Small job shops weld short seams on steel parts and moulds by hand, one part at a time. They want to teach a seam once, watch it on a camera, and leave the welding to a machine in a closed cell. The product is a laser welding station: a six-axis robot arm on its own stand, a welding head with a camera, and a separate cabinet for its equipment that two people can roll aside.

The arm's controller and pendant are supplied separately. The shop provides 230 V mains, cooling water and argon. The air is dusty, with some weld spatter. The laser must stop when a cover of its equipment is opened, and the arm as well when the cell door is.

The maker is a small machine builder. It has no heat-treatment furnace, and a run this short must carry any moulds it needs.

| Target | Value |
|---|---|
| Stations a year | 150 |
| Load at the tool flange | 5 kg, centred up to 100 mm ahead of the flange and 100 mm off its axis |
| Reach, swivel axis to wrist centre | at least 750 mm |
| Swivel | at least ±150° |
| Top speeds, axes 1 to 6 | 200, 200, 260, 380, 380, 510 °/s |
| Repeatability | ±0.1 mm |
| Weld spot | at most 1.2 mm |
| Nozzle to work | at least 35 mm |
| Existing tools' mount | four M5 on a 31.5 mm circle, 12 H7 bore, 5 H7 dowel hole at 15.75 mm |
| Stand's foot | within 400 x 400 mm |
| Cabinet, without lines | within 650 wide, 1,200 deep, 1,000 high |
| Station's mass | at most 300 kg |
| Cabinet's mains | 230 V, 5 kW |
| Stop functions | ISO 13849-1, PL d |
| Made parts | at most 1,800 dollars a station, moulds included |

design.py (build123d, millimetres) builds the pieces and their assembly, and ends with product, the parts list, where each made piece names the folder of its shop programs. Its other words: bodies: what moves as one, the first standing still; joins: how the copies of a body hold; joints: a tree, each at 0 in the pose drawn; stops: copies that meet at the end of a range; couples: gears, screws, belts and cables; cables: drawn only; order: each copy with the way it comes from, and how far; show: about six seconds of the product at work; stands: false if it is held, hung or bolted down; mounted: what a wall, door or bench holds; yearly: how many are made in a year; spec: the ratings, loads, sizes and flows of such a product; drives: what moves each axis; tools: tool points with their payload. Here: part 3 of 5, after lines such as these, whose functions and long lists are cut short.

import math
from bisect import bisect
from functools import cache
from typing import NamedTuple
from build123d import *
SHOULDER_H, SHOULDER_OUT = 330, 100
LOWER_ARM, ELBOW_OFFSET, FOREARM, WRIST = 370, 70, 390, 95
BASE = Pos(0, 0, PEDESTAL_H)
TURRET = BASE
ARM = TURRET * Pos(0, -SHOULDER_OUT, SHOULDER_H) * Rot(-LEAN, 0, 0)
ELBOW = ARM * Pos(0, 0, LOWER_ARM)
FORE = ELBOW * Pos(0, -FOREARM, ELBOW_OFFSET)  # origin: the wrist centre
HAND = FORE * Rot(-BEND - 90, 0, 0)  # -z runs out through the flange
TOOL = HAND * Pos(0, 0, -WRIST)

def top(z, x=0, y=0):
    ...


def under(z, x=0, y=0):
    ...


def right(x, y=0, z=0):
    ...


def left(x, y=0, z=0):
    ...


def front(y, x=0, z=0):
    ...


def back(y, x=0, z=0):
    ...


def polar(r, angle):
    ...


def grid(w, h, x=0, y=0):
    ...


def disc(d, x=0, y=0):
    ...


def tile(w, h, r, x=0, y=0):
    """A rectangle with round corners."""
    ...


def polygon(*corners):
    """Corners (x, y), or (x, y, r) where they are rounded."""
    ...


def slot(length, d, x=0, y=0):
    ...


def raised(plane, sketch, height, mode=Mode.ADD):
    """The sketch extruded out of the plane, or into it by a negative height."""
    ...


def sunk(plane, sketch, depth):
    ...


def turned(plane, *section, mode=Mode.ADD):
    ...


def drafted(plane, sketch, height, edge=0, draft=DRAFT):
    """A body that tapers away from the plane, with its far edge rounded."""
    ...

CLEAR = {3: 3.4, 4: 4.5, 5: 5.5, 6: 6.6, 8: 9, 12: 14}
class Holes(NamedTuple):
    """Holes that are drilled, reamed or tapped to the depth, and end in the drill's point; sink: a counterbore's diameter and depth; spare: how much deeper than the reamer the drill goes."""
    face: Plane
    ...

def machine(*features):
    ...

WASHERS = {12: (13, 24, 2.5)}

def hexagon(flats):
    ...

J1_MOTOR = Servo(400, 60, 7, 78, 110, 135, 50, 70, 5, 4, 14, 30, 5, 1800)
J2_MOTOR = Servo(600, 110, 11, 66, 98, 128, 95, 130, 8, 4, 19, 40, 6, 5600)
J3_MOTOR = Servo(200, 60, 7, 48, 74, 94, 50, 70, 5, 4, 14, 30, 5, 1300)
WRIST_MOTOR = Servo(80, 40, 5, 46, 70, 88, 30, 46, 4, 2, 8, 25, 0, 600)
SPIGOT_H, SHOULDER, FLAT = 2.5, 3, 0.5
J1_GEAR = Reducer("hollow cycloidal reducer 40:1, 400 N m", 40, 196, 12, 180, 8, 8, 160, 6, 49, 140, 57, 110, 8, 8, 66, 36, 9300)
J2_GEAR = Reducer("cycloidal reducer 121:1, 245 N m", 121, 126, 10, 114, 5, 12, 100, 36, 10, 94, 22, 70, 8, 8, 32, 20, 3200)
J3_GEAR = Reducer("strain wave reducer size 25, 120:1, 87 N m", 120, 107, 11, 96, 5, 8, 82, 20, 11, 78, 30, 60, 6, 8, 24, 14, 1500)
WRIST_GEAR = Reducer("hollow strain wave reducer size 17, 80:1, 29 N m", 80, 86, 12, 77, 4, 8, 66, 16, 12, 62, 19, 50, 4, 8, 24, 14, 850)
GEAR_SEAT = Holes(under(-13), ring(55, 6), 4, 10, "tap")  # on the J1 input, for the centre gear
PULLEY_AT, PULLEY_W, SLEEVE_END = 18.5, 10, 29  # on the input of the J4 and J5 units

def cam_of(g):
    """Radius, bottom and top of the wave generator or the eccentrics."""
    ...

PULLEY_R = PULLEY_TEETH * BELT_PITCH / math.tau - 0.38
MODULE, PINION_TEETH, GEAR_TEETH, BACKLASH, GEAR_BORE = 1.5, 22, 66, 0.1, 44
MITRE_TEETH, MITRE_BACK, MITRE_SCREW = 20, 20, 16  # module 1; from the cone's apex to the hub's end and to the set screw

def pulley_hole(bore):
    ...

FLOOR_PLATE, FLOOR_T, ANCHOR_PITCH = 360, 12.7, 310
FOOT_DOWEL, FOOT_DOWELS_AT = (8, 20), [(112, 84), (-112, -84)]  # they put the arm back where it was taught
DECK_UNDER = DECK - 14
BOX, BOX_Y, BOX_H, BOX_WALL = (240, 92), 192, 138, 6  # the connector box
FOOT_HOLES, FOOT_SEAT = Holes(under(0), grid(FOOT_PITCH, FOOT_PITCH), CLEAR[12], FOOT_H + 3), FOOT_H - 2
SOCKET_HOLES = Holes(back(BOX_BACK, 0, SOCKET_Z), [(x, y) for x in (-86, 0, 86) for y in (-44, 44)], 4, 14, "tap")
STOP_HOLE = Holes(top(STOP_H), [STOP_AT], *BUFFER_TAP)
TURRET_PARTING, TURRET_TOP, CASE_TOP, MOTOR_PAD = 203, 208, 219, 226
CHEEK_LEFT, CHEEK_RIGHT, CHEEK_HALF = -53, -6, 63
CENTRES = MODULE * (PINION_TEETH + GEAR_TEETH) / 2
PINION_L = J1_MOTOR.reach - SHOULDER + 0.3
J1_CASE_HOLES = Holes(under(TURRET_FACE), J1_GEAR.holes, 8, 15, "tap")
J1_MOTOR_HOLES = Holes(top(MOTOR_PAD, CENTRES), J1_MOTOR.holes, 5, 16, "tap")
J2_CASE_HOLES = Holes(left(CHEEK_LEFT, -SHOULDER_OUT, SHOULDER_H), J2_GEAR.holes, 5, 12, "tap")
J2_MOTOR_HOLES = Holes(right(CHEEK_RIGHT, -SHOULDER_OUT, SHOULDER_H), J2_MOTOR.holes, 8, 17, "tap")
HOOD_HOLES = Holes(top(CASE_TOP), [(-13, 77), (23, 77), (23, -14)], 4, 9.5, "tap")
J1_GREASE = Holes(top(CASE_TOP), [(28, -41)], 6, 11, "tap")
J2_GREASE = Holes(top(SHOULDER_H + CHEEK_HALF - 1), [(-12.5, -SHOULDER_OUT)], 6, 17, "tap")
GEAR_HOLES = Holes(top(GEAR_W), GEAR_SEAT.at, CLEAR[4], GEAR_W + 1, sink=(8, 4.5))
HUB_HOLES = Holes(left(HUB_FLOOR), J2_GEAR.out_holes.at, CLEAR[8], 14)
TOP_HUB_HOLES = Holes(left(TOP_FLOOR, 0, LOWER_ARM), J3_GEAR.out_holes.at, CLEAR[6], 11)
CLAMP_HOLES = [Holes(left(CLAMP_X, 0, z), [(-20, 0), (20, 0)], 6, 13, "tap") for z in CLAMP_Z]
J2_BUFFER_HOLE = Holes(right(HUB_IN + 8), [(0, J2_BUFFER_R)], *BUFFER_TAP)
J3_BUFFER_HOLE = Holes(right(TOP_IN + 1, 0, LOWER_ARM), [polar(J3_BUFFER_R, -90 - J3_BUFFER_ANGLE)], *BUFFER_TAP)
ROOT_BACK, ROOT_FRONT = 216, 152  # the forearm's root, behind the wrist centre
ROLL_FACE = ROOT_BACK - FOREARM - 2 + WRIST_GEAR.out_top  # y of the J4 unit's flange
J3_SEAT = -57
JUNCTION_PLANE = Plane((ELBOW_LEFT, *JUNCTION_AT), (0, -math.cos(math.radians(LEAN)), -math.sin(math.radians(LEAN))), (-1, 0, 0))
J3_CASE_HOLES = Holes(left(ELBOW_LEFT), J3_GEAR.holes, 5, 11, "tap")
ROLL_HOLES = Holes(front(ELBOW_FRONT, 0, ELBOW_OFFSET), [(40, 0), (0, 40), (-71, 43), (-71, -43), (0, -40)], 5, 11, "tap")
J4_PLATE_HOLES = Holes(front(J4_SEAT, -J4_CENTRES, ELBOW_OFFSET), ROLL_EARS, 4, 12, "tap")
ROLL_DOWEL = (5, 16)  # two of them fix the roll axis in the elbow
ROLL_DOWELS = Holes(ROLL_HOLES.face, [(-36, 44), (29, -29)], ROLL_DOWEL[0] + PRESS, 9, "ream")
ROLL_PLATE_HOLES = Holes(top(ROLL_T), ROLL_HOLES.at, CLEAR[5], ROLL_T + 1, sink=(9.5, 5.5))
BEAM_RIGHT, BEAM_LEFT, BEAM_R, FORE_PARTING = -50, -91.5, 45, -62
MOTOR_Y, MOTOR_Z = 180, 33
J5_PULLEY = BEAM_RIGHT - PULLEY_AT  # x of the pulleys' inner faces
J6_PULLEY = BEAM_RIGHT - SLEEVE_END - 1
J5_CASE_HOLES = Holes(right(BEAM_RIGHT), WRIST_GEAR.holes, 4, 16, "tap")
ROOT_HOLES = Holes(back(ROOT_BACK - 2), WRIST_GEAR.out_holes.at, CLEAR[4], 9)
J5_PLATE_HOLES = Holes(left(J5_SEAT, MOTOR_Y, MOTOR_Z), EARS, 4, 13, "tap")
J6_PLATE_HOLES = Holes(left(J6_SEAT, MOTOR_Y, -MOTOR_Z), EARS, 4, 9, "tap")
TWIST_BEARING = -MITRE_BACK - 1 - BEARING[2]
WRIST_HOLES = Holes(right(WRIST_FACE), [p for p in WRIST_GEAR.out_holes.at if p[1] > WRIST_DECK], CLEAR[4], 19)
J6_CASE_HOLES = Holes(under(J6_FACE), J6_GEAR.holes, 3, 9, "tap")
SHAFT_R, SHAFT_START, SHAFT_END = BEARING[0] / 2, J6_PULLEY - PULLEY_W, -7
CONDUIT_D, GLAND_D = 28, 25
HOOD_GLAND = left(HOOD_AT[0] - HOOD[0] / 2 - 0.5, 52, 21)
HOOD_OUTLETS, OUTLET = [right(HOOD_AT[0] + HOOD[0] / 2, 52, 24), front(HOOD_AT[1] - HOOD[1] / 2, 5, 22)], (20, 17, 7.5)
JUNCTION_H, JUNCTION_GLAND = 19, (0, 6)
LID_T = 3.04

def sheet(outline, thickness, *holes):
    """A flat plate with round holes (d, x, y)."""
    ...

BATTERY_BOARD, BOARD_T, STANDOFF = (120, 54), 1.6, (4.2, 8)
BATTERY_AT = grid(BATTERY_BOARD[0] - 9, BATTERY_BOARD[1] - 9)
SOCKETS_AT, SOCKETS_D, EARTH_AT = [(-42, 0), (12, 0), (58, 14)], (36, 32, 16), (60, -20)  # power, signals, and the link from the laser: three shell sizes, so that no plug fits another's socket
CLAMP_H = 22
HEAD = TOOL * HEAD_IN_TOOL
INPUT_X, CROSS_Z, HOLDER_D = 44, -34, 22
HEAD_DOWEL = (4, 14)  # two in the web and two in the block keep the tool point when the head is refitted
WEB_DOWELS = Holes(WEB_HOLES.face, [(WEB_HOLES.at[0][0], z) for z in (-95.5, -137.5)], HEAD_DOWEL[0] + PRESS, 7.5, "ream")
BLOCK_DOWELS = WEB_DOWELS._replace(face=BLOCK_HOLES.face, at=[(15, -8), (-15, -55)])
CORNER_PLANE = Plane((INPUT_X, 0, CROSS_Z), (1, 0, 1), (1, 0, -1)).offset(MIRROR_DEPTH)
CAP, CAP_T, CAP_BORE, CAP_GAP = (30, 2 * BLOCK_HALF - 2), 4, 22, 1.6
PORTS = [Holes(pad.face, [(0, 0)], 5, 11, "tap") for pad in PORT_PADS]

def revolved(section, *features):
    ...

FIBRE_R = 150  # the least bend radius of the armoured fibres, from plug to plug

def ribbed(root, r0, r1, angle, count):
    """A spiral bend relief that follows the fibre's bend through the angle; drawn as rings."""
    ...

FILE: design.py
# ---------------------------------------------------------------- laser cabinet
CABINET = Pos(535, 270, 0)
WIDE, DEEP, SILL, DECK_H, CABINET_H = 550, 920, 95, 651, 830
SKIN_T, TRAY_T, BEND_R = 1.52, 3.04, 1.6
POST, POST_R, RAIL, RAIL_R, TUBE_WALL = (50, 40), 6, 25, 3, 2
LOW, HIGH = SILL + TRAY_T, DECK_H - TRAY_T  # the frame stands between the two plates
OPEN_W, OPEN_D, OPEN_LOW, OPEN_HIGH = WIDE - 2 * POST[0], DEEP - 2 * POST[1], LOW + RAIL, HIGH - RAIL
GAP = 3
PANEL, PANEL_DEEP = (OPEN_D / 2 - 2, OPEN_HIGH - OPEN_LOW - GAP), 16
PANEL_Y = OPEN_D / 4 - 0.25
PEG_PITCH, PEG_IN, LOCK_AT = 300, 10.4, (135, PANEL[1] / 2 - 26)
DOOR, DOOR_DEEP, DOOR_Z = (OPEN_W - 2 * GAP, OPEN_HIGH - OPEN_LOW - GAP), RAIL - 0.5, (OPEN_LOW + OPEN_HIGH) / 2
PIVOT_X = 20 - DOOR[0] / 2
WINDOW_AT, BREAKER_WINDOW, LATCH_AT, LATCH = (142, 514), (66, 60), (186, 370), (28, 112)

HINGE_X = 196
CASTORS_AT, FEET_AT = grid(WIDE - 76, DEEP - 236), grid(WIDE - POST[0], DEEP - POST[1])  # the feet stand under the posts, and the wheels swivel clear of them
CHASSIS_Y, CHASSIS_W = 88 - DEEP / 2, 380
HOOD_FRONT, HOOD_SCREWS_Y, BRIDGE_L = -344, (-30, 330), 50  # the lines leave by a fixed bridge, and the hood lifts off behind it
GLANDS_AT = [(x, HOOD_FRONT + BRIDGE_L - 13) for x in (76, 104, 132, 160)]
FIBRES_AT = GLANDS_AT[1::2]  # each fibre runs straight along the deck and rises into its gland in one bend
COOLER, COOLER_AT, SUPPLY, SUPPLY_AT = (400, 250, 420), (0, 160), (420, 300, 330), (0, -130)
BENCH, BENCH_AT, MOUNT = (80, 600, 20), (0, 70), (20, 15)  # on three rubber mounts, so that the steel deck can't bend it as they warm
OPTICS_Y = {"Rear mirror": -250, "Pump chamber": -100, "Output mirror": 50, "Shutter": 130, "Fibre coupler": 233}
OPTICS_L, NOSE, BEAM_TUBE = {"Rear mirror": 24, "Pump chamber": 180, "Output mirror": 24, "Shutter": 40, "Fibre coupler": 70}, (34, 10), (33.8, 40, 48)
UNIT_SCREWS_AT = [p for size, at in ((COOLER, COOLER_AT), (SUPPLY, SUPPLY_AT)) for p in grid(size[0] + 24, size[1] - 60, *at)]
BENCH_HOLES = Holes(top(BENCH[2]), [(0, -280), (-28, 180), (28, 180)], CLEAR[5], BENCH[2] + 1, sink=(9.5, 6))
BENCH_SCREWS_AT = [(x + BENCH_AT[0], y + BENCH_AT[1]) for x, y in BENCH_HOLES.at]
OPTICS_HOLES = Holes(top(BENCH[2]), [(x, y) for y in OPTICS_Y.values() for x in (-31, 31)], 5, 12, "tap")
# A leak runs down the hoses' way, over the cooler, and out by the floor's drains; the ways for lamp leads, signals and console have collars
DECK_WAY, WATER_WAY, DECK_WAYS, COLLAR_H = 44, (-120, 110), [(68, -30), (-120, -150), (-40, -396)], 18
DRAINS_AT = [(x, y) for x in (-150, 150) for y in (28, 320)]
STAY_X, STAY_ARC, CONSOLE_OPENS = 168, (70, 84), 55
STAY_SLOT = (STAY_X + TRAY_T / 2, STAY_ARC[1] + 2 - DEEP / 2 - 4 - 28, 5, 56)
CONSOLE_SCREWS_AT = [(x, -428) for x in (-HINGE_X, HINGE_X)]  # from below, behind the door
CAM_PLAY, STOP_CAP, SQUEEZE = 0.3, (5.1, 8, 7), 0.4  # the door's cam has play; each panel is drawn against a rubber cap


def tube(w, h, r, length, *features):
    """Along z, with its middle at the origin."""
    with BuildPart() as piece:
        raised(top(-length / 2), tile(w, h, r), length)
        raised(top(-length / 2), tile(w - 2 * TUBE_WALL, h - 2 * TUBE_WALL, r - TUBE_WALL), length, Mode.SUBTRACT)
        machine(*features)
    return piece.part


# Sheet and tube are too thin for a thread. Rivet nuts: thread, hole and length; clinch nuts: hole, body and height.
RIVET_NUT, HINGE_NUT, CLINCH = (5, 7, 10), (4, 6, 10), {3: (4.2, 6.3, 1.5), 4: (5.4, 7.9, 2)}
POST_HOLES = Holes(back(POST[1] / 2), [(0, z) for z in (-220, 0, 220)], RIVET_NUT[1], TUBE_WALL + 1)
PIVOT_HOLE = Holes(back(RAIL / 2), [(0, PIVOT_X)], RIVET_NUT[1], TUBE_WALL + 1)
UPPER_PIVOT_HOLE = PIVOT_HOLE._replace(face=front(-RAIL / 2))
HINGE_HOLES = Holes(left(-RAIL / 2), [(-2, x + dx) for x in (-HINGE_X, HINGE_X) for dx in (-9, 9)], HINGE_NUT[1], TUBE_WALL + 1)


@cache
def make_front_post():
    return tube(*POST, POST_R, HIGH - LOW)


@cache
def make_rear_post():
    return tube(*POST, POST_R, HIGH - LOW, POST_HOLES)


@cache
def make_side_rail():
    return tube(RAIL, RAIL, RAIL_R, OPEN_D)


@cache
def make_rear_rail():
    return tube(RAIL, RAIL, RAIL_R, OPEN_W)


def make_door_sill():
    return tube(RAIL, RAIL, RAIL_R, OPEN_W, PIVOT_HOLE)


def make_door_lintel():
    return tube(RAIL, RAIL, RAIL_R, OPEN_W, UPPER_PIVOT_HOLE, HINGE_HOLES)


def make_cabinet_floor():
    return sheet(tile(WIDE, DEEP, POST_R), TRAY_T, *[(13, *p) for p in CASTORS_AT + FEET_AT + DRAINS_AT], *[(RIVET_NUT[1], *p) for p in UNIT_SCREWS_AT])


def make_cabinet_deck():
    with BuildPart() as deck:
        add(sheet(tile(WIDE, DEEP, POST_R), TRAY_T, *[(DECK_WAY, *p) for p in (WATER_WAY, *DECK_WAYS)], *[(RIVET_NUT[1], *p) for p in BENCH_SCREWS_AT], *[(CLEAR[4], *p) for p in CONSOLE_SCREWS_AT]))
        raised(Plane.XY, tile(*STAY_SLOT[2:], 1, *STAY_SLOT[:2]), TRAY_T, Mode.SUBTRACT)
    return deck.part


def folded(*path):
    """The section of a strip whose outer face follows the path, bending left at each corner."""
    points = [Vector(p) for p in path]
    normals = [Vector(0, 0, 1).cross((b - a).normalized()) for a, b in zip(points, points[1:])]
    inward = [normals[0], *((a + b) / (1 + a.dot(b)) for a, b in zip(normals, normals[1:])), normals[-1]]
    side = lambda depth, r: [(*tuple(p + n * depth)[:2], *[r] * (0 < k < len(points) - 1)) for k, (p, n) in enumerate(zip(points, inward))]
    return polygon(*side(0, BEND_R + SKIN_T), *side(SKIN_T, BEND_R)[::-1])


def pan(w, h, deep):
    """A panel whose face lies on z = 0, with its four edges folded toward -z."""
    edge = BEND_R + SKIN_T
    for plane, across, along in ((front(h / 2 - edge - 0.5), w, h), (left(w / 2 - edge - 0.5), h, w)):
        raised(plane, folded((across / 2, -deep), (across / 2, 0), (-across / 2, 0), (-across / 2, -deep)), along - 2 * edge - 1)


@cache
def make_side_panel():
    with BuildPart() as panel:
        pan(*PANEL, PANEL_DEEP)
        sunk(Plane.XY, disc(19.4, *LOCK_AT), SKIN_T)
        for x in (-PEG_PITCH / 2, PEG_PITCH / 2):
            sunk(front(-PANEL[1] / 2, x, -PEG_IN), disc(8), SKIN_T)
    return panel.part


def make_door():
    with BuildPart() as door:
        pan(*DOOR, DOOR_DEEP)
        sunk(Plane.XY, tile(*BREAKER_WINDOW, 2, WINDOW_AT[0], WINDOW_AT[1] - DOOR_Z), SKIN_T)
        sunk(Plane.XY, tile(LATCH[0] - 4, LATCH[1] - 26, 2, LATCH_AT[0], LATCH_AT[1] - DOOR_Z), SKIN_T)
        for z in (-49, 49):
            sunk(Plane.XY, disc(CLEAR[3], LATCH_AT[0], LATCH_AT[1] - DOOR_Z + z), SKIN_T)
        raised(front(DOOR[1] / 2, PIVOT_X, -RAIL / 2), disc(6.3), DOOR[1], Mode.SUBTRACT)
    return door.part


STAY_R, DOOR_STOP = 52, (60, 40)


def make_door_stay():  # about the pivot; its lug meets a stop when the door stands square
    lug = -RAIL / 2 - TRAY_T
    return sheet(polygon((12, -7, 2), (STAY_R, -7, 2), (STAY_R, STAY_R, 50), (lug, STAY_R, 1.5), (lug, STAY_R + 15, 2), (lug - 14, STAY_R + 15, 4), (lug - 14, 34, 4), (12, 12, 4)), TRAY_T)


REAR_PANEL, FAN_AT, FAN, MAINS_AT = (WIDE - 2 * POST_R - 4, HIGH - LOW - 4), (110, 180), (120, 25, 105), (-170, -215)
REAR_SCREWS_AT = [(x * (WIDE - POST[0]) / 2, z) for x in (-1, 1) for _, z in POST_HOLES.at]
SERVICES_AT = [(MAINS_AT[0] + 45 * k, MAINS_AT[1]) for k in (1, 2)]  # cell door; shield gas
WATER_AT = [(x, MAINS_AT[1]) for x in (60, 110)]  # the shop's cooling water, in and out
KEY_AT, PARKING_AT, FILTER, FILTER_AT = (-10, 190), (-170, 190), (350, 240, 10), (0, -40)
FILTER_HOLES = Holes(under(0), grid(FILTER[0] - 14, FILTER[1] - 14), 4, 4.6, "tap")


def make_rear_panel():
    with BuildPart() as panel:
        add(sheet(tile(*REAR_PANEL, 3), SKIN_T, *[(CLEAR[5], *p) for p in REAR_SCREWS_AT], *[(CLEAR[4], *p) for p in grid(FAN[2], FAN[2], *FAN_AT)], *[(16.4, *p) for p in SERVICES_AT],
                  *[(GLAND_D + 0.4, *p) for p in (MAINS_AT, *WATER_AT, PARKING_AT)], (22.4, *KEY_AT), *[(CLEAR[4], x + FILTER_AT[0], z + FILTER_AT[1]) for x, z in FILTER_HOLES.at]))
        vents = [slot(84, 6, FAN_AT[0], FAN_AT[1] + 11 * k) for k in range(-4, 5)] + [slot(140, 6, x, 60 - 20 * k) for x in (-90, 90) for k in range(11)]
        extrude(vents, SKIN_T, dir=(0, 0, 1), mode=Mode.SUBTRACT)
    return panel.part


DIN_Z, INTERLOCK_BOARD, INTERLOCK_AT = WINDOW_AT[1] - LOW, (110, 70), (-90, 270)
DIN_SCREWS_X, CHASSIS_WAY, CHASSIS_WAY_Z = (-177, 177), (210, 50), 150
INTERLOCK_HOLES = grid(INTERLOCK_BOARD[0] - 9, INTERLOCK_BOARD[1] - 9)


def make_chassis():  # carries the switchgear
    with BuildPart() as chassis:
        raised(right(-CHASSIS_W / 2), folded((25, HIGH - LOW), (0, HIGH - LOW), (0, 0), (25, 0)), CHASSIS_W)
        for x, z in INTERLOCK_HOLES:
            sunk(front(0), disc(STANDOFF[0], x + INTERLOCK_AT[0], z + INTERLOCK_AT[1]), SKIN_T)
        for x in DIN_SCREWS_X:
            sunk(front(0), disc(CLINCH[4][0], x, DIN_Z), SKIN_T)
        sunk(front(0), tile(*CHASSIS_WAY, CHASSIS_WAY[1] / 2, 0, CHASSIS_WAY_Z), SKIN_T)
    return chassis.part


def make_interlock_board():
    return sheet(tile(*INTERLOCK_BOARD, 2), BOARD_T, *[(3.2, *p) for p in INTERLOCK_HOLES])


HOOD_TALL, HOOD_LONG, GRIP_AT, GRIP = CABINET_H - DECK_H, DEEP / 2 - HOOD_FRONT - BRIDGE_L - 1, (44, 52), (70, 34)
ANGLE = (20, 3, 440)
ANGLE_Y = sum(HOOD_SCREWS_Y) / 2
ANGLE_HOLES = Holes(left(0), [(-11, y - ANGLE_Y) for y in HOOD_SCREWS_Y], RIVET_NUT[1], ANGLE[1] + 1)
HOOD_WAY = (70, 80, 55)


HOOD_SECTION = folded((WIDE / 2, 0), (WIDE / 2, HOOD_TALL), (-WIDE / 2, HOOD_TALL), (-WIDE / 2, 0))


def make_gland_bridge():
    """The fibres' holes are open to the rear edge: each fibre is laid in with its plugs and its gland on."""
    with BuildPart() as bridge:
        raised(front(HOOD_FRONT + BRIDGE_L), HOOD_SECTION, BRIDGE_L)
        for x, y in GLANDS_AT:
            sunk(top(HOOD_TALL, x, y), tile(16.4, 56.4, 8.2, 0, 20) if (x, y) in FIBRES_AT else disc(16.4), SKIN_T)
    return bridge.part


def make_laser_hood():
    with BuildPart() as hood:
        raised(front(DEEP / 2), HOOD_SECTION, HOOD_LONG)
        for y in HOOD_SCREWS_Y:
            raised(right(-WIDE / 2, y, 11), disc(CLEAR[5]), WIDE, Mode.SUBTRACT)
        raised(right(-WIDE / 2, *GRIP_AT), tile(*GRIP, 2), WIDE, Mode.SUBTRACT)
    return hood.part


def hood_end(*holes):
    half, high = WIDE / 2 - SKIN_T - 0.1, HOOD_TALL - SKIN_T - 0.1
    return sheet(polygon((-half, 0), (half, 0), (half, high, BEND_R), (-half, high, BEND_R)), SKIN_T, *holes)


def make_hood_back():
    return hood_end()


def make_hood_front():  # its hole leads to the console
    return hood_end(HOOD_WAY)


@cache
def make_hood_angle():
    leg, thick, length = ANGLE
    with BuildPart() as angle:
        raised(top(-length / 2), polygon((0, 0), (leg, 0), (leg, thick), (thick, thick), (thick, leg), (0, leg)), length)
        machine(ANGLE_HOLES)
    return angle.part


CONSOLE_PATH = [(HOOD_FRONT - 1, CABINET_H - 2), (-400, CABINET_H - 2), (-528, 758), (-496, DECK_H), (-420, DECK_H)]
SLOPE = Plane((0, *((a + b) / 2 for a, b in zip(*CONSOLE_PATH[1:3]))), (1, 0, 0), Vector(1, 0, 0).cross(Vector(0, *CONSOLE_PATH[1]) - Vector(0, *CONSOLE_PATH[2])))
BUTTONS_X, SCREEN, SCREEN_AT = (-150, -102, -55, -8), (164, 104), (137, 11)
SCREEN_HOLES = Holes(under(0), grid(SCREEN[0] - 10, SCREEN[1] - 10), 3, 6, "tap")
LEAF_SCREWS_AT = [(x + dx, -478) for x in (-HINGE_X, HINGE_X) for dx in (-9, 9)]


def make_console():
    with BuildPart() as console:
        raised(right(-WIDE / 2), folded(*CONSOLE_PATH), WIDE)
        for x in BUTTONS_X:
            sunk(SLOPE, disc(22.4, x), SKIN_T)
        sunk(SLOPE, tile(SCREEN[0] - 19, SCREEN[1] - 19, 2, *SCREEN_AT), SKIN_T)
        for x, y in SCREEN_HOLES.at:
            sunk(SLOPE, disc(CLEAR[3], x + SCREEN_AT[0], y + SCREEN_AT[1]), SKIN_T)
        for d, points in ((3, LEAF_SCREWS_AT), (4, CONSOLE_SCREWS_AT)):
            for p in points:
                raised(top(DECK_H), disc(CLINCH[d][0], *p), SKIN_T, Mode.SUBTRACT)
    return console.part


@cache
def make_console_end():
    inside = offset(polygon((CONSOLE_PATH[0][0] + SKIN_T + 0.1, CONSOLE_PATH[0][1]), *CONSOLE_PATH[1:4], (CONSOLE_PATH[0][0] + SKIN_T + 0.1, DECK_H)), -SKIN_T - 0.1, kind=Kind.INTERSECTION)
    return sheet(fillet(inside.vertices(), BEND_R).face(), SKIN_T)


STAY_STOP = polar(sum(STAY_ARC) / 2, -CONSOLE_OPENS - 2.5)


def make_console_stay():  # about the hinges' pin; a screw in its tip meets the deck, and holds the open console past centre
    (inner, outer), foot, tip = STAY_ARC, 4 + SKIN_T, -CONSOLE_OPENS - 8
    on_arc = lambda r, v: (math.sqrt(r * r - v * v), v)
    heel, crown = on_arc(inner, foot), on_arc(outer, foot + 14)
    edges = [Edge.make_three_point_arc(heel, polar(inner, tip / 2), polar(inner, tip)), Edge.make_line(polar(inner, tip), polar(outer, tip)), Edge.make_three_point_arc(polar(outer, tip), polar(outer, tip / 2), crown),
             *Wire.make_polygon([crown, (24, foot + 14), (18, foot), heel], close=False).edges()]
    return sheet(Face(Wire(edges)), TRAY_T, (CLEAR[5], *STAY_STOP))


SWITCH_PLATE, SWITCH_AT, MAGNET_AT, SWITCH_GAP, MAGNET = (50, 52), (-11, -12), (14, -12), 2, (12, 23)


@cache
def make_switch_plate():
    return sheet(tile(*SWITCH_PLATE, 3), TRAY_T, (12.4, *SWITCH_AT), (CLEAR[4], *MAGNET_AT))


def make_optical_bench():
    with BuildPart() as bench:
        Box(*BENCH, align=(Align.CENTER, Align.CENTER, Align.MIN))
        machine(BENCH_HOLES, OPTICS_HOLES)
    return bench.part


# ---------------------------------------------------------------- the cabinet's bought parts
WHEEL_D, WHEEL_W, TRAIL = 68, 28, 22


@cache
def make_castor_fork():
    with BuildPart() as fork:
        turned(Plane.XY, (0, -12), (26, -12), (26, -4), (20, 0), (6, 0), (6, 22), (0, 22))
        for x in (-WHEEL_W / 2 - 4, WHEEL_W / 2 + 1):
            raised(right(x), polygon((-16, -11), (TRAIL - 8, WHEEL_D / 2 - SILL - 9, 6), (TRAIL + 11, WHEEL_D / 2 - SILL - 9, 6), (16, -11)), 3)
        raised(right(-WHEEL_W / 2 - 7, TRAIL, WHEEL_D / 2 - SILL), disc(9.9), WHEEL_W + 14)
    return fork.part


@cache
def make_castor_wheel():
    r, w = WHEEL_D / 2, WHEEL_W / 2
    with BuildPart() as wheel:
        turned(right(0, TRAIL, r - SILL), (5, -w), (r, -w, 6), (r, w, 6), (5, w))
    return wheel.part


@cache
def make_levelling_foot():
    with BuildPart() as foot:
        turned(Plane.XY, (0, 0), (38, 0), (38, 13, 4), (18, 19), (17, 27, 3), (6, 27), (6, SILL + 30), (0, SILL + 30))
        raised(top(27), hexagon(14), 8)
    return foot.part


@cache
def make_cam_lock():
    with BuildPart() as lock:
        turned(Plane.XY, (0, -RAIL), (7, -RAIL), (7, -18), (9.5, -18), (9.5, 0), (12, 0), (11, 3, 1), (0, 3))
        sunk(top(3), tile(2, 9, 0.5), 4)
        machine(LOCK_HOLE)
    return lock.part


LOCK_HOLE = Holes(under(-RAIL), [(0, 0)], 4, 8, "tap")
LATCH_HOLES = Holes(under(0), [(0, -49), (0, 49)], 3, 4.4, "tap")
BARREL_AT = -36
LATCH_CAM = Holes(under(-POST[1] - CAM_PLAY), [(0, 0)], 4, 8, "tap")


@cache
def make_cam(reach):
    """It is driven by a square on its barrel; drawn round."""
    return sheet(slot(reach, 16, reach / 2), 2.5, (CLEAR[4], 0, 0))


def make_latch():
    """Flush, with a finger pull and a key barrel."""
    with BuildPart() as latch:
        add(drafted(Plane.XY, tile(*LATCH, 3), 8, 1.5))
        raised(Plane.XY, tile(LATCH[0] - 4.5, LATCH[1] - 26.5, 2), -18)
        sunk(top(8), tile(19, 72, 2, 0, 14), 1)
        sunk(top(8), disc(15.1, 0, BARREL_AT), 3)
        sunk(top(8), disc(11.1, 0, BARREL_AT), 30)
        machine(LATCH_HOLES)
    return latch.part


def make_key_barrel():
    end = LATCH_CAM.face.origin.Z
    with BuildPart() as barrel:
        turned(Plane.XY, (0, end), (6.5, end), (6.5, -18.05), (5.5, -18.05), (5.5, 5.05), (7.5, 5.05), (7.5, 8), (0, 8))
        sunk(top(8), tile(2, 9, 0.5), 6)
        machine(LATCH_CAM)
    return barrel.part


@cache
def make_door_stop():
    return sheet(tile(*DOOR_STOP, 3), TRAY_T)


@cache
def make_weld_stud(length):  # ISO 13918, 5 across
    return revolved([(0, 0), (3.25, 0), (3.25, 1), (2.5, 1), (2.5, length - 0.5), (2, length), (0, length)])


@cache
def make_clinch_nut(d):
    shank, body, high = CLINCH[d]
    return revolved([(d / 2, -0.9), (shank / 2, -0.9), (shank / 2, 0), (body / 2, 0), (body / 2, high), (d / 2, high)])


@cache
def make_lining(wide, high, thick, collar=1.5):
    """Rubber round the edge of a hole, in a sheet that lies under z = 0."""
    outline = lambda more: tile(wide + more, high + more, (high + more) / 2)
    with BuildPart() as lining:
        raised(top(collar), outline(3), -thick - collar - 1.5)
        sunk(Plane.XY, outline(4), thick)
        raised(Plane.XY, outline(0), -thick)
        sunk(top(collar), outline(-4), thick + collar + 1.5)
    return lining.part


@cache
def make_pivot():
    """A shoulder screw: M5, shoulder 6 by 4."""
    with BuildPart() as pivot:
        turned(Plane.XY, (0, -9.5), (2.5, -9.5), (2.5, 0), (3, 0), (3, 4), (5, 4), (5, 8.5), (0, 8.5))
        sunk(top(8.5), hexagon(3), 2.5)
    return pivot.part


@cache
def make_hinge_leaf(upper):
    """The knuckle lies along x; the lower leaf hangs down, and the upper one reaches forward."""
    with BuildPart() as leaf:
        if upper:
            raised(right(-7), disc(8), 14)
            raised(top(2), polygon((-7, 0), (-7, -5), (-17, -5), (-17, -21, 3), (17, -21, 3), (17, -5), (7, -5), (7, 0)), 2)
            raised(right(-7), disc(3.1), 14, Mode.SUBTRACT)
        else:
            for x in (-17, 7.1):
                raised(right(x), disc(8), 9.9)
            raised(right(-17), disc(3), 34)
            raised(front(4), polygon((-17, 0), (-17, -17, 3), (17, -17, 3), (17, 0), (7.1, 0), (7.1, -5), (-7.1, -5), (-7.1, 0)), 2)
        for x in (-9, 9):
            raised(top(2, x, -14) if upper else front(4, x, HINGE_DROP), disc(CLEAR[3 if upper else 4]), 2, Mode.SUBTRACT)
    return leaf.part


HINGE_Z = DECK_H - 4
HINGE_DROP = HIGH - RAIL / 2 - HINGE_HOLES.at[0][0] - HINGE_Z


@cache
def make_grip():
    """A recessed handle that snaps into the sheet."""
    with BuildPart() as grip:
        raised(Plane.XY, tile(GRIP[0] + 10, GRIP[1] + 10, 4), 2)
        raised(Plane.XY, tile(GRIP[0] - 0.4, GRIP[1] - 0.4, 2), -16)
        for side in (-1, 1):
            raised(right(-10), polygon((side * (GRIP[1] / 2 - 1), -SKIN_T - 0.1), (side * (GRIP[1] / 2 + 0.4), -SKIN_T - 0.1), (side * (GRIP[1] / 2 - 1), -8)), 20)
        sunk(top(2), tile(GRIP[0] - 4, GRIP[1] - 4, 1), 16)
    return grip.part


@cache
def make_button(mushroom):
    head = [(13, 18), (13, 24), (20, 24), (20, 31, 4), (0, 35)] if mushroom else [(12, 13), (10, 13), (10, 16, 1.5), (0, 16.5)]
    return revolved([(0, -38), (9, -38), (9, -14), (11, -14), (11, 0), (14.5, 0), (14.5, 11, 1.5), (12, 11), *head])


def make_key_switch():
    with BuildPart() as switch:
        add(make_button(False))
        sunk(top(17), tile(2, 9, 0.5), 8)
    return switch.part


@cache
def make_cover_switch():  # its face is at z = 0
    return revolved([(0, -50), (4, -50), (4, -42), (6, -42), (6, -0.5), (5.5, 0), (0, 0)])


MAGNET_HOLE = Holes(under(0), [(0, 0)], 4, 8, "tap")


@cache
def make_magnet():  # keeps an unlocked panel upright
    return revolved([(0, 0), (MAGNET[0] / 2, 0), (MAGNET[0] / 2, MAGNET[1], 0.5), (0, MAGNET[1])], MAGNET_HOLE)


def make_parking_socket():  # takes the spare fibre's plug
    return revolved([(0, -40), (11, -40), (11, -8), (GLAND_D / 2, -8), (GLAND_D / 2, 0), (16, 0), (16, 20), (11, 20), (11, 50), (7, 80), (0, 80)])


def make_filter():  # over the inlet slots; its mat slides out
    with BuildPart() as holder:
        raised(Plane.XY, tile(*FILTER[:2], 6), FILTER[2])
        machine(FILTER_HOLES)
    return holder.part


MOUNT_HOLE = Holes(top(MOUNT[1]), [(0, 0)], 5, 7.5, "tap")


@cache
def make_bench_mount():
    return revolved([(0, -9), (2.5, -9), (2.5, 0), (MOUNT[0] / 2, 0), (MOUNT[0] / 2, MOUNT[1]), (0, MOUNT[1])], MOUNT_HOLE)


def make_screen():
    with BuildPart() as screen:
        add(drafted(Plane.XY, tile(*SCREEN, 4), 9.5, 1.5))
        sunk(top(9.5), tile(SCREEN[0] - 28, SCREEN[1] - 26, 1), 1.2)
        raised(Plane.XY, tile(SCREEN[0] - 20, SCREEN[1] - 20, 2), -28)
        machine(SCREEN_HOLES)
    return screen.part


SPIRAL_Z, SPIRAL_BEND, SPIRAL_BORE = 22, 15, 10.5
SPIRALS_TOWARD = (175, 190, -25, 35)  # the first two glands' lines rise toward the arm, and the others fall away to the right


@cache
def make_strain_relief():
    with BuildPart() as relief:
        raised(Plane.XY, hexagon(19), 4)
        turned(Plane.XY, (0, -8), (8, -8), (8, 0), (9, 0), (9, SPIRAL_Z), (0, SPIRAL_Z))
        ribbed(Pos(0, 0, SPIRAL_Z), 10, 7.5, SPIRAL_BEND, 6)
        sunk(top(SPIRAL_Z), disc(SPIRAL_BORE), SPIRAL_Z + 8)
        revolve(top(SPIRAL_Z) * disc(SPIRAL_BORE), Axis((FIBRE_R, 0, SPIRAL_Z), (0, 1, 0)), SPIRAL_BEND + 1, mode=Mode.SUBTRACT)
    return relief.part


def make_fan():
    side, thick, pitch = FAN
    with BuildPart() as fan:
        raised(Plane.XY, tile(side, side, 6), thick)
        raised(Plane.XY, disc(side - 6), thick, Mode.SUBTRACT)
        raised(Plane.XY, disc(44), thick - 2)
        for angle in (0, 90):
            raised(Plane.XY.rotated((0, 0, angle)), tile(side - 4, 5, 1), 3)
        for angle in range(0, 360, 60):
            raised(Plane(Rot(0, 0, angle) * Pos(0, 0, 14) * Rot(30, 0, 0)), tile(35, 24, 3, 36), 1.5)
        machine(FAN_HOLES)
    return fan.part


FAN_HOLES = Holes(under(0), grid(FAN[2], FAN[2]), 4, 10, "tap")


def floor_unit(size):
    """A closed unit with a flange along each side."""
    w, d, h = size
    add(drafted(Plane.XY, tile(w, d, 8), h, 4, 0))
    raised(Plane.XY, tile(w + 44, d - 30, 4), 3)
    for x, y in grid(w + 24, d - 60):
        raised(Plane.XY, disc(CLEAR[5], x, y), 3, Mode.SUBTRACT)


def make_cooler():  # pump, tank, filter and heat exchanger
    with BuildPart() as cooler:
        floor_unit(COOLER)
        for x, z in WATER_AT:
            raised(back(COOLER[1] / 2), disc(18, x, DOOR_Z + z - LOW), 18)
        for x, d in ((-100, 16), (-140, 16), (120, 60)):
            raised(top(COOLER[2], x), disc(d), 18)
    return cooler.part


SUPPLY_PORTS = [(x, 230) for x in (-20, 20)]  # keyed sockets: enable and trigger; set-points


def make_lamp_supply():  # charger, capacitor bank, simmer and pulse control
    with BuildPart() as supply:
        floor_unit(SUPPLY)
        for x, y in [(x, y) for x in (-140, -50, 40) for y in (-60, 60)]:
            raised(top(SUPPLY[2], x, y), disc(76), 60)
        raised(top(SUPPLY[2], 140), tile(50, 200, 4), 24)
        for (x, z), d in zip(SUPPLY_PORTS, (14, 18)):
            raised(front(-SUPPLY[1] / 2), disc(d, x, z), 16)
    return supply.part


BEAM_H = 50


@cache
def make_optic(length, wide):
    """A unit on the bench, with the beam's way through it."""
    with BuildPart() as optic:
        raised(Plane.XY, tile(BENCH[0] - 2, 30, 3), 8)
        add(drafted(Plane.XY, tile(wide, length, 5), BEAM_H + 28, 4, 0))
        raised(front(length / 2 + NOSE[1], 0, BEAM_H), disc(NOSE[0]), length + 2 * NOSE[1])
        raised(front(length / 2 + NOSE[1], 0, BEAM_H), disc(10), length + 2 * NOSE[1], Mode.SUBTRACT)
        for x in (-31, 31):
            raised(Plane.XY, disc(CLEAR[5], x), 8, Mode.SUBTRACT)
    return optic.part


FIBRE_Z, COUPLER_PLUGS = HOOD_TALL - 4 - FIBRE_R - MOUNT[1] - BENCH[2], -84  # from the coupler's foot: the fibres' height, and the end of their plugs


def make_fibre_coupler():  # its side arm turns the beam into one outlet at a time, each in line with its gland; drawn with the fibres' plugs in
    reach = FIBRES_AT[1][0] + 20
    with BuildPart() as coupler:
        add(make_optic(OPTICS_L["Fibre coupler"], 44))
        raised(front(66), polygon((-22, 20, 3), (60, 20), (60, FIBRE_Z - 15, 3), (reach, FIBRE_Z - 15, 3), (reach, BEAM_H + 22, 3), (-22, BEAM_H + 22, 3)), 50)
        for x, _ in FIBRES_AT:
            turned(front(16, x, FIBRE_Z), (0, 0), (13, 0), (13, 24), (11, 24), (11, 60), (7, 16 - COUPLER_PLUGS), (0, 16 - COUPLER_PLUGS))
    return coupler.part


DIN_L = 370
SWITCHGEAR = {"Breaker": ([WINDOW_AT[0]], 54, 80, 70), "Contactor": ([88, 40], 45, 78, 66), "Control supply": ([-16], 52, 90, 60), "Terminals": ([-68], 48, 46, 40), "Safety controller": ([-118], 45, 96, 66), "Gas valve": ([-156], 26, 56, 50)}


def make_din_rail():  # EN 60715, 35 by 7.5
    with BuildPart() as rail:
        raised(right(-DIN_L / 2), polygon((-13.5, 0), (13.5, 0), (13.5, 6.5), (17.5, 6.5), (17.5, 7.5), (12.5, 7.5), (12.5, 1), (-12.5, 1), (-12.5, 7.5), (-17.5, 7.5), (-17.5, 6.5), (-13.5, 6.5)), DIN_L)
        for x in DIN_SCREWS_X:
            raised(Plane.XY, disc(CLEAR[4], x), 1, Mode.SUBTRACT)
    return rail.part


@cache
def make_switchgear(name):
    """Clips on the rail."""
    _, wide, high, deep = SWITCHGEAR[name]
    with BuildPart() as unit:
        raised(top(4), tile(wide, high, 2), deep * 0.7)
        raised(top(4), tile(wide, 45, 2), deep + 3.5)
        raised(right(-wide / 2), polygon((-17, 4), (17, 4), (17, 6.45), (17.55, 6.45), (17.55, 7.5), (-17.55, 7.5), (-17.55, 6.45), (-17, 6.45)), wide, Mode.SUBTRACT)
        if name == "Breaker":
            raised(top(deep + 7.5), tile(30, 9, 2, 0, 6), 8)
    return unit.part


# ---------------------------------------------------------------- where the pieces stand
def on(frame, plane, turn=0):
    return frame * plane.location * Rot(0, 0, turn)


def spots(frame, holes, up=0):
    return [frame * at for at in holes.places(up)]


def over(frame, points, z=0):
    return [frame * Pos(x, y, z) for x, y in points]


def rim(unit, g):
    return over(unit, g.holes, g.thick)


FLIP = Rot(180, 0, 0)
J1_UNIT, J2_UNIT, J3_UNIT = on(TURRET, J1_CASE_HOLES.face), on(TURRET, J2_CASE_HOLES.face), on(ELBOW, J3_CASE_HOLES.face)
J4_UNIT, J5_UNIT, J6_UNIT = on(ELBOW, front(ROLL_FACE, 0, ELBOW_OFFSET)), on(FORE, J5_CASE_HOLES.face), on(HAND, J6_CASE_HOLES.face)
J1_SERVO, J2_SERVO, J3_SERVO = on(TURRET, under(MOTOR_PAD, CENTRES), 180), on(TURRET, left(CHEEK_RIGHT, -SHOULDER_OUT, SHOULDER_H), 180), on(ELBOW, left(J3_SEAT), -90)
J4_SERVO, J5_SERVO, J6_SERVO = on(ELBOW, J4_PLATE_HOLES.face), on(FORE, J5_PLATE_HOLES.face, 180), on(FORE, J6_PLATE_HOLES.face)
WRIST_SERVOS = [J4_SERVO, J5_SERVO, J6_SERVO]
J1_INPUT = J1_UNIT * Rot(0, 0, 180 / GEAR_TEETH)
CENTRE_GEAR, PINION = on(J1_INPUT, GEAR_SEAT.face), J1_SERVO * Pos(0, 0, SHOULDER)
J2_INPUT, J3_INPUT, J6_INPUT = J2_UNIT * Rot(0, 0, 180), J3_UNIT * Rot(0, 0, -90), J6_UNIT * Rot(0, 0, -180 / MITRE_TEETH)
SHAFT, MITRE = on(HAND, right(0)), HAND * Rot(0, 0, 180 / MITRE_TEETH)
ROLL_PLATE = on(ELBOW, ROLL_HOLES.face)
BELT_ANGLE = math.degrees(math.atan2(MOTOR_Z, MOTOR_Y))
HARNESS_HOOD, JUNCTION_BOX = on(TURRET, HOOD_HOLES.face), on(ELBOW, JUNCTION_PLANE)
BOX_LID, SOCKET_FACE = BASE * Pos(0, BOX_Y, BOX_H), on(BASE, SOCKET_HOLES.face)
BATTERY = on(BOX_LID, under(LID_T - STANDOFF[1], 0, -3))
COLLIMATOR = HEAD * Pos(INPUT_X, 0, 0)
SIDES = [CABINET, CABINET * Rot(0, 0, 180)]
FLOOR, LASER_DECK, OPTICAL_BENCH = CABINET * Pos(0, 0, SILL), CABINET * Pos(0, 0, DECK_H), CABINET * Pos(*BENCH_AT, DECK_H + MOUNT[1])
DOOR_SILL, DOOR_LINTEL = (on(CABINET, right(0, (RAIL - DEEP) / 2, z)) for z in (LOW + RAIL / 2, HIGH - RAIL / 2))
DOOR_FACE, REAR_FACE = on(CABINET, front(-DEEP / 2, 0, DOOR_Z)), on(CABINET, back(DEEP / 2, 0, DOOR_Z))
DOOR_LATCH = DOOR_FACE * Pos(LATCH_AT[0], LATCH_AT[1] - DOOR_Z, 0)
KEY_BARREL = DOOR_LATCH * Pos(0, BARREL_AT, 0)
CHASSIS, PANEL_SLOPE = CABINET * Pos(0, CHASSIS_Y, LOW), on(CABINET, SLOPE)
DIN_RAIL, INTERLOCK = on(CHASSIS, front(0, 0, DIN_Z)), on(CHASSIS, front(SKIN_T - STANDOFF[1], *INTERLOCK_AT))
COOLING_FAN, AIR_FILTER, TOUCH_SCREEN = REAR_FACE * Pos(*FAN_AT, 0) * FLIP, REAR_FACE * Pos(*FILTER_AT, SKIN_T), PANEL_SLOPE * Pos(*SCREEN_AT, 0)
OPTICS = {name: OPTICAL_BENCH * Pos(0, y, BENCH[2]) for name, y in OPTICS_Y.items()}
MIRROR_CAP, SOCKETS = on(HEAD, CORNER_PLANE.offset(CAP_GAP)), over(SOCKET_FACE, SOCKETS_AT, LID_T)
CONSOLE_STAY = on(CABINET, right(STAY_X, -DEEP / 2 - 4, HINGE_Z))
CAM_T, STEEL_NUT, WELD_NUT = 2.5, (12, 18, 10.8), (12, 19, 10)

PLACES = {
    "Anchor": over(Pos(), grid(ANCHOR_PITCH, ANCHOR_PITCH)),
    "Anchor washer": over(Pos(), grid(ANCHOR_PITCH, ANCHOR_PITCH), FLOOR_T),
    "Anchor nut": over(Pos(), grid(ANCHOR_PITCH, ANCHOR_PITCH), FLOOR_T + WASHERS[12][2]),
    "Foot washer": over(BASE, FOOT_HOLES.at, FOOT_SEAT),
    "Foot dowel": over(BASE, FOOT_DOWELS_AT, 8 - FOOT_DOWEL[1]),
    "Roll dowel": spots(ELBOW, ROLL_DOWELS, -ROLL_DOWEL[1] / 2),
    "Head dowel": spots(TOOL, WEB_DOWELS, -HEAD_DOWEL[1] / 2) + spots(HEAD, BLOCK_DOWELS, -HEAD_DOWEL[1] / 2),
    "Battery standoff": over(BATTERY, BATTERY_AT, -STANDOFF[1]),
    "Buffer": spots(BASE, STOP_HOLE) + spots(ARM, J2_BUFFER_HOLE) + spots(ARM, J3_BUFFER_HOLE),
    "Grease nipple": spots(TURRET, J1_GREASE) + spots(TURRET, J2_GREASE),
    "Motor key": [J1_SERVO * J1_MOTOR.key_place, J3_SERVO * J3_MOTOR.key_place],
    "Conduit gland": [on(HARNESS_HOOD, HOOD_GLAND), JUNCTION_BOX * Pos(*JUNCTION_GLAND, JUNCTION_H + LID_T)],
    "Grommet": [on(HARNESS_HOOD, outlet) for outlet in HOOD_OUTLETS],
    "Conduit nut": [on(HARNESS_HOOD, HOOD_GLAND.offset(-8)), JUNCTION_BOX * Pos(*JUNCTION_GLAND, JUNCTION_H - 4)],
    "Clamp half": [on(ARM, h.face) * half for half in (Pos(), Pos(0, 0, 2 * CLAMP_H) * FLIP) for h in CLAMP_HOLES],
    "Motor plate": WRIST_SERVOS[1:],
    "Small-bore pulley": [at * Pos(0, 0, WRIST_MOTOR.reach - PULLEY_W) for at in WRIST_SERVOS] + [SHAFT * Pos(0, 0, SHAFT_START)],
    "Sleeve pulley": [J4_UNIT * Pos(0, 0, -PULLEY_AT) * FLIP, J5_UNIT * Pos(0, 0, -PULLEY_AT - PULLEY_W)],
    "Forearm belt": [on(FORE, right(J5_PULLEY - PULLEY_W), BELT_ANGLE), on(FORE, right(SHAFT_START), -BELT_ANGLE)],
    "Shaft bearing": [SHAFT * Pos(0, 0, z) for z in (BEAM_RIGHT - SLEEVE_END, TWIST_BEARING)],
    "Shaft shim": [SHAFT * Pos(0, 0, z) for z in (J6_PULLEY, -MITRE_BACK - 1)],
    "Mitre gear": [SHAFT, MITRE],
    "Gas fitting": [at for port in PORTS for at in spots(HEAD, port)],
    "Front post": over(CABINET, [(x * (WIDE - POST[0]) / 2, (POST[1] - DEEP) / 2) for x in (-1, 1)], DOOR_Z),
    "Rear post": over(CABINET, [(x * (WIDE - POST[0]) / 2, (DEEP - POST[1]) / 2) for x in (-1, 1)], DOOR_Z),
    "Side rail": [on(side, back(0, (WIDE - RAIL) / 2, z)) for z in (LOW + RAIL / 2, HIGH - RAIL / 2) for side in SIDES],
    "Rear rail": [on(CABINET, right(0, (DEEP - RAIL) / 2, z)) for z in (LOW + RAIL / 2, HIGH - RAIL / 2)],
    "Side panel": [on(side, right(WIDE / 2, y, OPEN_LOW + PANEL[1] / 2)) for side in SIDES for y in (-PANEL_Y, PANEL_Y)],
    "Hood angle": [on(LASER_DECK, face(ANGLE_Y, x * (WIDE / 2 - SKIN_T))) for face, x in ((front, -1), (back, 1))],
    "Hood grip": [on(LASER_DECK, face(x * WIDE / 2, *GRIP_AT)) for face, x in ((left, -1), (right, 1))],
    "Strain relief": [at * Rot(0, 0, turn) for at, turn in zip(over(LASER_DECK, GLANDS_AT, HOOD_TALL), SPIRALS_TOWARD)],
    "Cable gland": over(REAR_FACE, SERVICES_AT, SKIN_T),
    "Large gland": over(REAR_FACE, [MAINS_AT, *WATER_AT], SKIN_T),
    "Large gland nut": over(REAR_FACE, [MAINS_AT, *WATER_AT, PARKING_AT], -4),
    "Deck grommet": over(LASER_DECK, [WATER_WAY]),
    "Collared grommet": over(LASER_DECK, DECK_WAYS),
    "Bench mount": over(LASER_DECK, BENCH_SCREWS_AT),
    "Beam tube": [on(OPTICS[name], back(OPTICS_L[name] / 2, 0, BEAM_H)) for name in list(OPTICS)[:-1]],
    **{name: over(DIN_RAIL, [(x, 0) for x in unit[0]]) for name, unit in SWITCHGEAR.items()},
    "Door stop": over(DOOR_FACE, [(x, OPEN_LOW - DOOR_Z) for x in (LATCH_AT[0] - 20, PIVOT_X + STAY_R + 2 + DOOR_STOP[0] / 2)], -RAIL - TRAY_T),
    "Hinge nut": spots(DOOR_LINTEL, HINGE_HOLES, -HINGE_NUT[2]),
    "Leaf nut": over(LASER_DECK, LEAF_SCREWS_AT, SKIN_T),
    "Clinch nut": over(LASER_DECK, CONSOLE_SCREWS_AT, SKIN_T) + [on(CHASSIS, back(SKIN_T, x, DIN_Z)) for x in DIN_SCREWS_X],
    "Gland nut": over(SOCKET_FACE, SOCKETS_AT[2:], -4) + over(REAR_FACE, SERVICES_AT, -4) + over(LASER_DECK, GLANDS_AT, HOOD_TALL - SKIN_T - 4),
    "Console end": [on(CABINET, right(x)) for x in (-WIDE / 2, WIDE / 2 - SKIN_T)],
    "Hinge": over(CABINET, [(x, -DEEP / 2 - 4) for x in (-HINGE_X, HINGE_X)], HINGE_Z),
    "Button nut": over(PANEL_SLOPE, [(x, 0) for x in BUTTONS_X], -SKIN_T - 5) + over(REAR_FACE, [KEY_AT], -5),
    "Green button": over(PANEL_SLOPE, [(x, 0) for x in BUTTONS_X[2:]]),
    "Castor": [at * Rot(0, 0, -90) for at in over(FLOOR, CASTORS_AT)],
    "Levelling foot": over(CABINET, FEET_AT),
    "Floor nut": over(FLOOR, CASTORS_AT, TRAY_T) + over(FLOOR, FEET_AT, -WELD_NUT[2] - STEEL_NUT[2]),
    "Weld nut": over(FLOOR, FEET_AT, -WELD_NUT[2]),
    "Door pivot": spots(DOOR_SILL, PIVOT_HOLE) + spots(DOOR_LINTEL, UPPER_PIVOT_HOLE),
    "Interlock standoff": over(INTERLOCK, INTERLOCK_HOLES, -STANDOFF[1]),
    "Laser mirror": [OPTICS["Rear mirror"], OPTICS["Output mirror"]],
}
RIVETED = {"Door sill-1": PLACES["Door pivot"][:1], "Door lintel-1": PLACES["Door pivot"][1:], "Rear post-2": over(REAR_FACE, REAR_SCREWS_AT[:3]), "Rear post-1": over(REAR_FACE, REAR_SCREWS_AT[3:]),
           "Cabinet floor-1": over(FLOOR, UNIT_SCREWS_AT, TRAY_T), "Cabinet deck-1": over(LASER_DECK, BENCH_SCREWS_AT), **{f"Hood angle-{k}": spots(at, ANGLE_HOLES) for k, at in enumerate(PLACES["Hood angle"], 1)}}
PLACES["Rivet nut"] = [at * Pos(0, 0, -RIVET_NUT[2]) for places in RIVETED.values() for at in places]
# Each side panel stands over two pins on the lower rail, and leans on one under the upper rail.
PLACES["Panel pin"] = [on(at, back(-PANEL[1] / 2, x, -PEG_IN)) for at in PLACES["Side panel"] for x in (-PEG_PITCH / 2, PEG_PITCH / 2)] + [on(at, front(PANEL[1] / 2 + GAP, 0, SQUEEZE - PANEL_DEEP - STOP_CAP[1] / 2)) for at in PLACES["Side panel"]]
PLACES["Stop cap"] = [at * Pos(0, 0, 1) for at in PLACES["Panel pin"][8:]]
# A switch senses each side panel, the door, the hood, the rear panel and the console's top, from a plate that is welded to the frame or to the hood's fixed front
PLACES["Switch plate"] = [*[at * Pos(x, PANEL[1] / 2 - 6, -RAIL - TRAY_T) for at, x in [(at, 60) for at in PLACES["Side panel"]] + [(DOOR_FACE, 12)]], on(LASER_DECK, left(RAIL + TRAY_T - WIDE / 2, -200, SWITCH_PLATE[1] / 2), 180),
                          REAR_FACE * Pos(20, PANEL[1] / 2 - 6, -RAIL - TRAY_T), on(CABINET, top(CONSOLE_PATH[0][1] - RAIL - TRAY_T, -100, HOOD_FRONT - SWITCH_PLATE[1] / 2))]
PLACES["Cover switch"] = [at * Pos(*SWITCH_AT, RAIL + TRAY_T - SWITCH_GAP - (0 if k == 6 else SKIN_T)) for k, at in enumerate(PLACES["Switch plate"])]  # the rear panel lies on the frame's outside
PLACES["Switch nut"] = [at * Pos(*SWITCH_AT, z) for z in (TRAY_T, -4) for at in PLACES["Switch plate"]]
PLACES["Panel magnet"] = [at * Pos(*MAGNET_AT, TRAY_T) for at in PLACES["Switch plate"][:4]]


def stud(frame, at, out, lug):
    return on(frame, Plane(at, lug, out))


# Each cover has an earth stud, and a strap from it to a stud on the welded frame: cover, its stud, frame piece, its stud
EAST, NORTH, ZENITH = Vector(1, 0, 0), Vector(0, 1, 0), Vector(0, 0, 1)
BONDS = [
    ("Door-1", stud(CABINET, (-140, SKIN_T - DEEP / 2, 190), NORTH, EAST), "Chassis-1", stud(CHASSIS, (-140, 0, 80), -NORTH, EAST)),
    *[(f"Side panel-{k}", stud(at, (-100, 170, -SKIN_T), -ZENITH, -EAST), f"Side rail-{(k + 5) // 2}", stud(at, (-100, PANEL[1] / 2 + GAP + RAIL / 2, -RAIL), -ZENITH, -EAST)) for k, at in enumerate(PLACES["Side panel"], 1)],
    ("Rear panel-1", stud(CABINET, (60, DEEP / 2, 560), -NORTH, EAST), "Rear rail-2", stud(CABINET, (60, DEEP / 2 - RAIL, HIGH - RAIL / 2), -NORTH, EAST)),
    ("Hood back-1", stud(LASER_DECK, (-200, DEEP / 2 - SKIN_T, 110), -NORTH, EAST), "Cabinet deck-1", stud(LASER_DECK, (-200, 380, 0), ZENITH, EAST)),
    ("Console end-1", stud(LASER_DECK, (SKIN_T - WIDE / 2, -380, 70), EAST, -NORTH), "Cabinet deck-1", stud(LASER_DECK, (-220, -380, 0), ZENITH, -NORTH)),
]
STUDS = [*[b[:2] for b in BONDS], *[b[2:] for b in BONDS], *[("Chassis-1", stud(CHASSIS, (x, 0, z), -NORTH, -EAST)) for x, z in ((172, 225), (8, 315))]]  # the last two: the mains' earth, and the terminals'
PLACES["Earth stud"] = [at for _, at in STUDS]
PLACES["Earth washer"] = [at * Pos(0, 0, 1) for at in PLACES["Earth stud"]]
PLACES["Earth nut"] = [at * Pos(0, 0, 2) for at in PLACES["Earth stud"]] + over(SOCKET_FACE, [EARTH_AT], -4.7)
PLACES["Cam lock"] = [at * Pos(*LOCK_AT, 0) for at in PLACES["Side panel"]]
PLACES["Lock nut"] = [at * Pos(0, 0, -SKIN_T - 4) for at in PLACES["Cam lock"]]
PLACES["Lock cam"] = [at * Pos(0, 0, -RAIL - CAM_T) * Rot(0, 0, 90) for at in PLACES["Cam lock"]]
PLACES.update({"Shaft bearing race": PLACES["Shaft bearing"], "Hinge leaf": PLACES["Hinge"], "Castor wheel": PLACES["Castor"]})


def on_flat(pulleys, bore, length):
    """Set screws, with their tips on the shaft's flat."""
    return [at for p in pulleys for at in spots(p, pulley_hole(bore), bore / 2 - FLAT + length - PULLEY_R)]


# The screws of arm and head, and the cams' screws, go in with thread locker, which also seals those that reach a grease room.
# The flanges of the J1 to J3 motors, and the wrist's gear cover and grease cover, lie on liquid gasket
CAP_HEAD, BUTTON_HEAD, SET = "ISO4762", "ISO7380", "ISO4026"
SCREWS = {
    "Foot screw": (CAP_HEAD, 12, 35, over(BASE, FOOT_HOLES.at, FOOT_SEAT + WASHERS[12][2])),
    "Swivel output screw": (CAP_HEAD, 8, 30, over(on(BASE, under(DECK_UNDER)), J1_GEAR.out_holes.at)),
    "Swivel case screw": (CAP_HEAD, 8, 25, rim(J1_UNIT, J1_GEAR)),
    "Centre gear screw": (CAP_HEAD, 4, 16, spots(CENTRE_GEAR, GEAR_HOLES, -GEAR_HOLES.sink[1])),
    "Pinion screw": (BUTTON_HEAD, 5, 12, [PINION * Pos(0, 0, PINION_L + 2)]),
    "Swivel motor screw": (CAP_HEAD, 5, 16, spots(TURRET, J1_MOTOR_HOLES, J1_MOTOR.flange)),
    "Shoulder case screw": (CAP_HEAD, 5, 20, rim(J2_UNIT, J2_GEAR)),
    "Shoulder motor screw": (CAP_HEAD, 8, 25, spots(TURRET, J2_MOTOR_HOLES, J2_MOTOR.flange)),
    "Shoulder shaft screw": (CAP_HEAD, 6, 20, [J2_UNIT * Pos(0, 0, cam_of(J2_GEAR)[2] + 2.9)]),
    "Shoulder output screw": (CAP_HEAD, 8, 25, spots(ARM, HUB_HOLES)),
    "Elbow case screw": (CAP_HEAD, 5, 20, rim(J3_UNIT, J3_GEAR)),
    "Elbow motor screw": (CAP_HEAD, 5, 16, over(J3_SERVO * FLIP, J3_MOTOR.holes, J3_MOTOR.flange)),
    "Elbow shaft screw": (CAP_HEAD, 5, 12, [J3_UNIT * Pos(0, 0, cam_of(J3_GEAR)[2] + 2.9)]),
    "Elbow output screw": (CAP_HEAD, 6, 20, spots(ARM, TOP_HUB_HOLES)),
    "Roll plate screw": (CAP_HEAD, 5, 16, spots(ROLL_PLATE, ROLL_PLATE_HOLES, -ROLL_PLATE_HOLES.sink[1])),
    "Roll case screw": (CAP_HEAD, 4, 20, rim(J4_UNIT, WRIST_GEAR)),
    "Roll output screw": (CAP_HEAD, 4, 16, spots(FORE, ROOT_HOLES._replace(face=front(ROOT_BACK - 10)))),
    "Bend case screw": (CAP_HEAD, 4, 20, rim(J5_UNIT, WRIST_GEAR)),
    "Bend output screw": (CAP_HEAD, 4, 25, spots(HAND, WRIST_HOLES)),
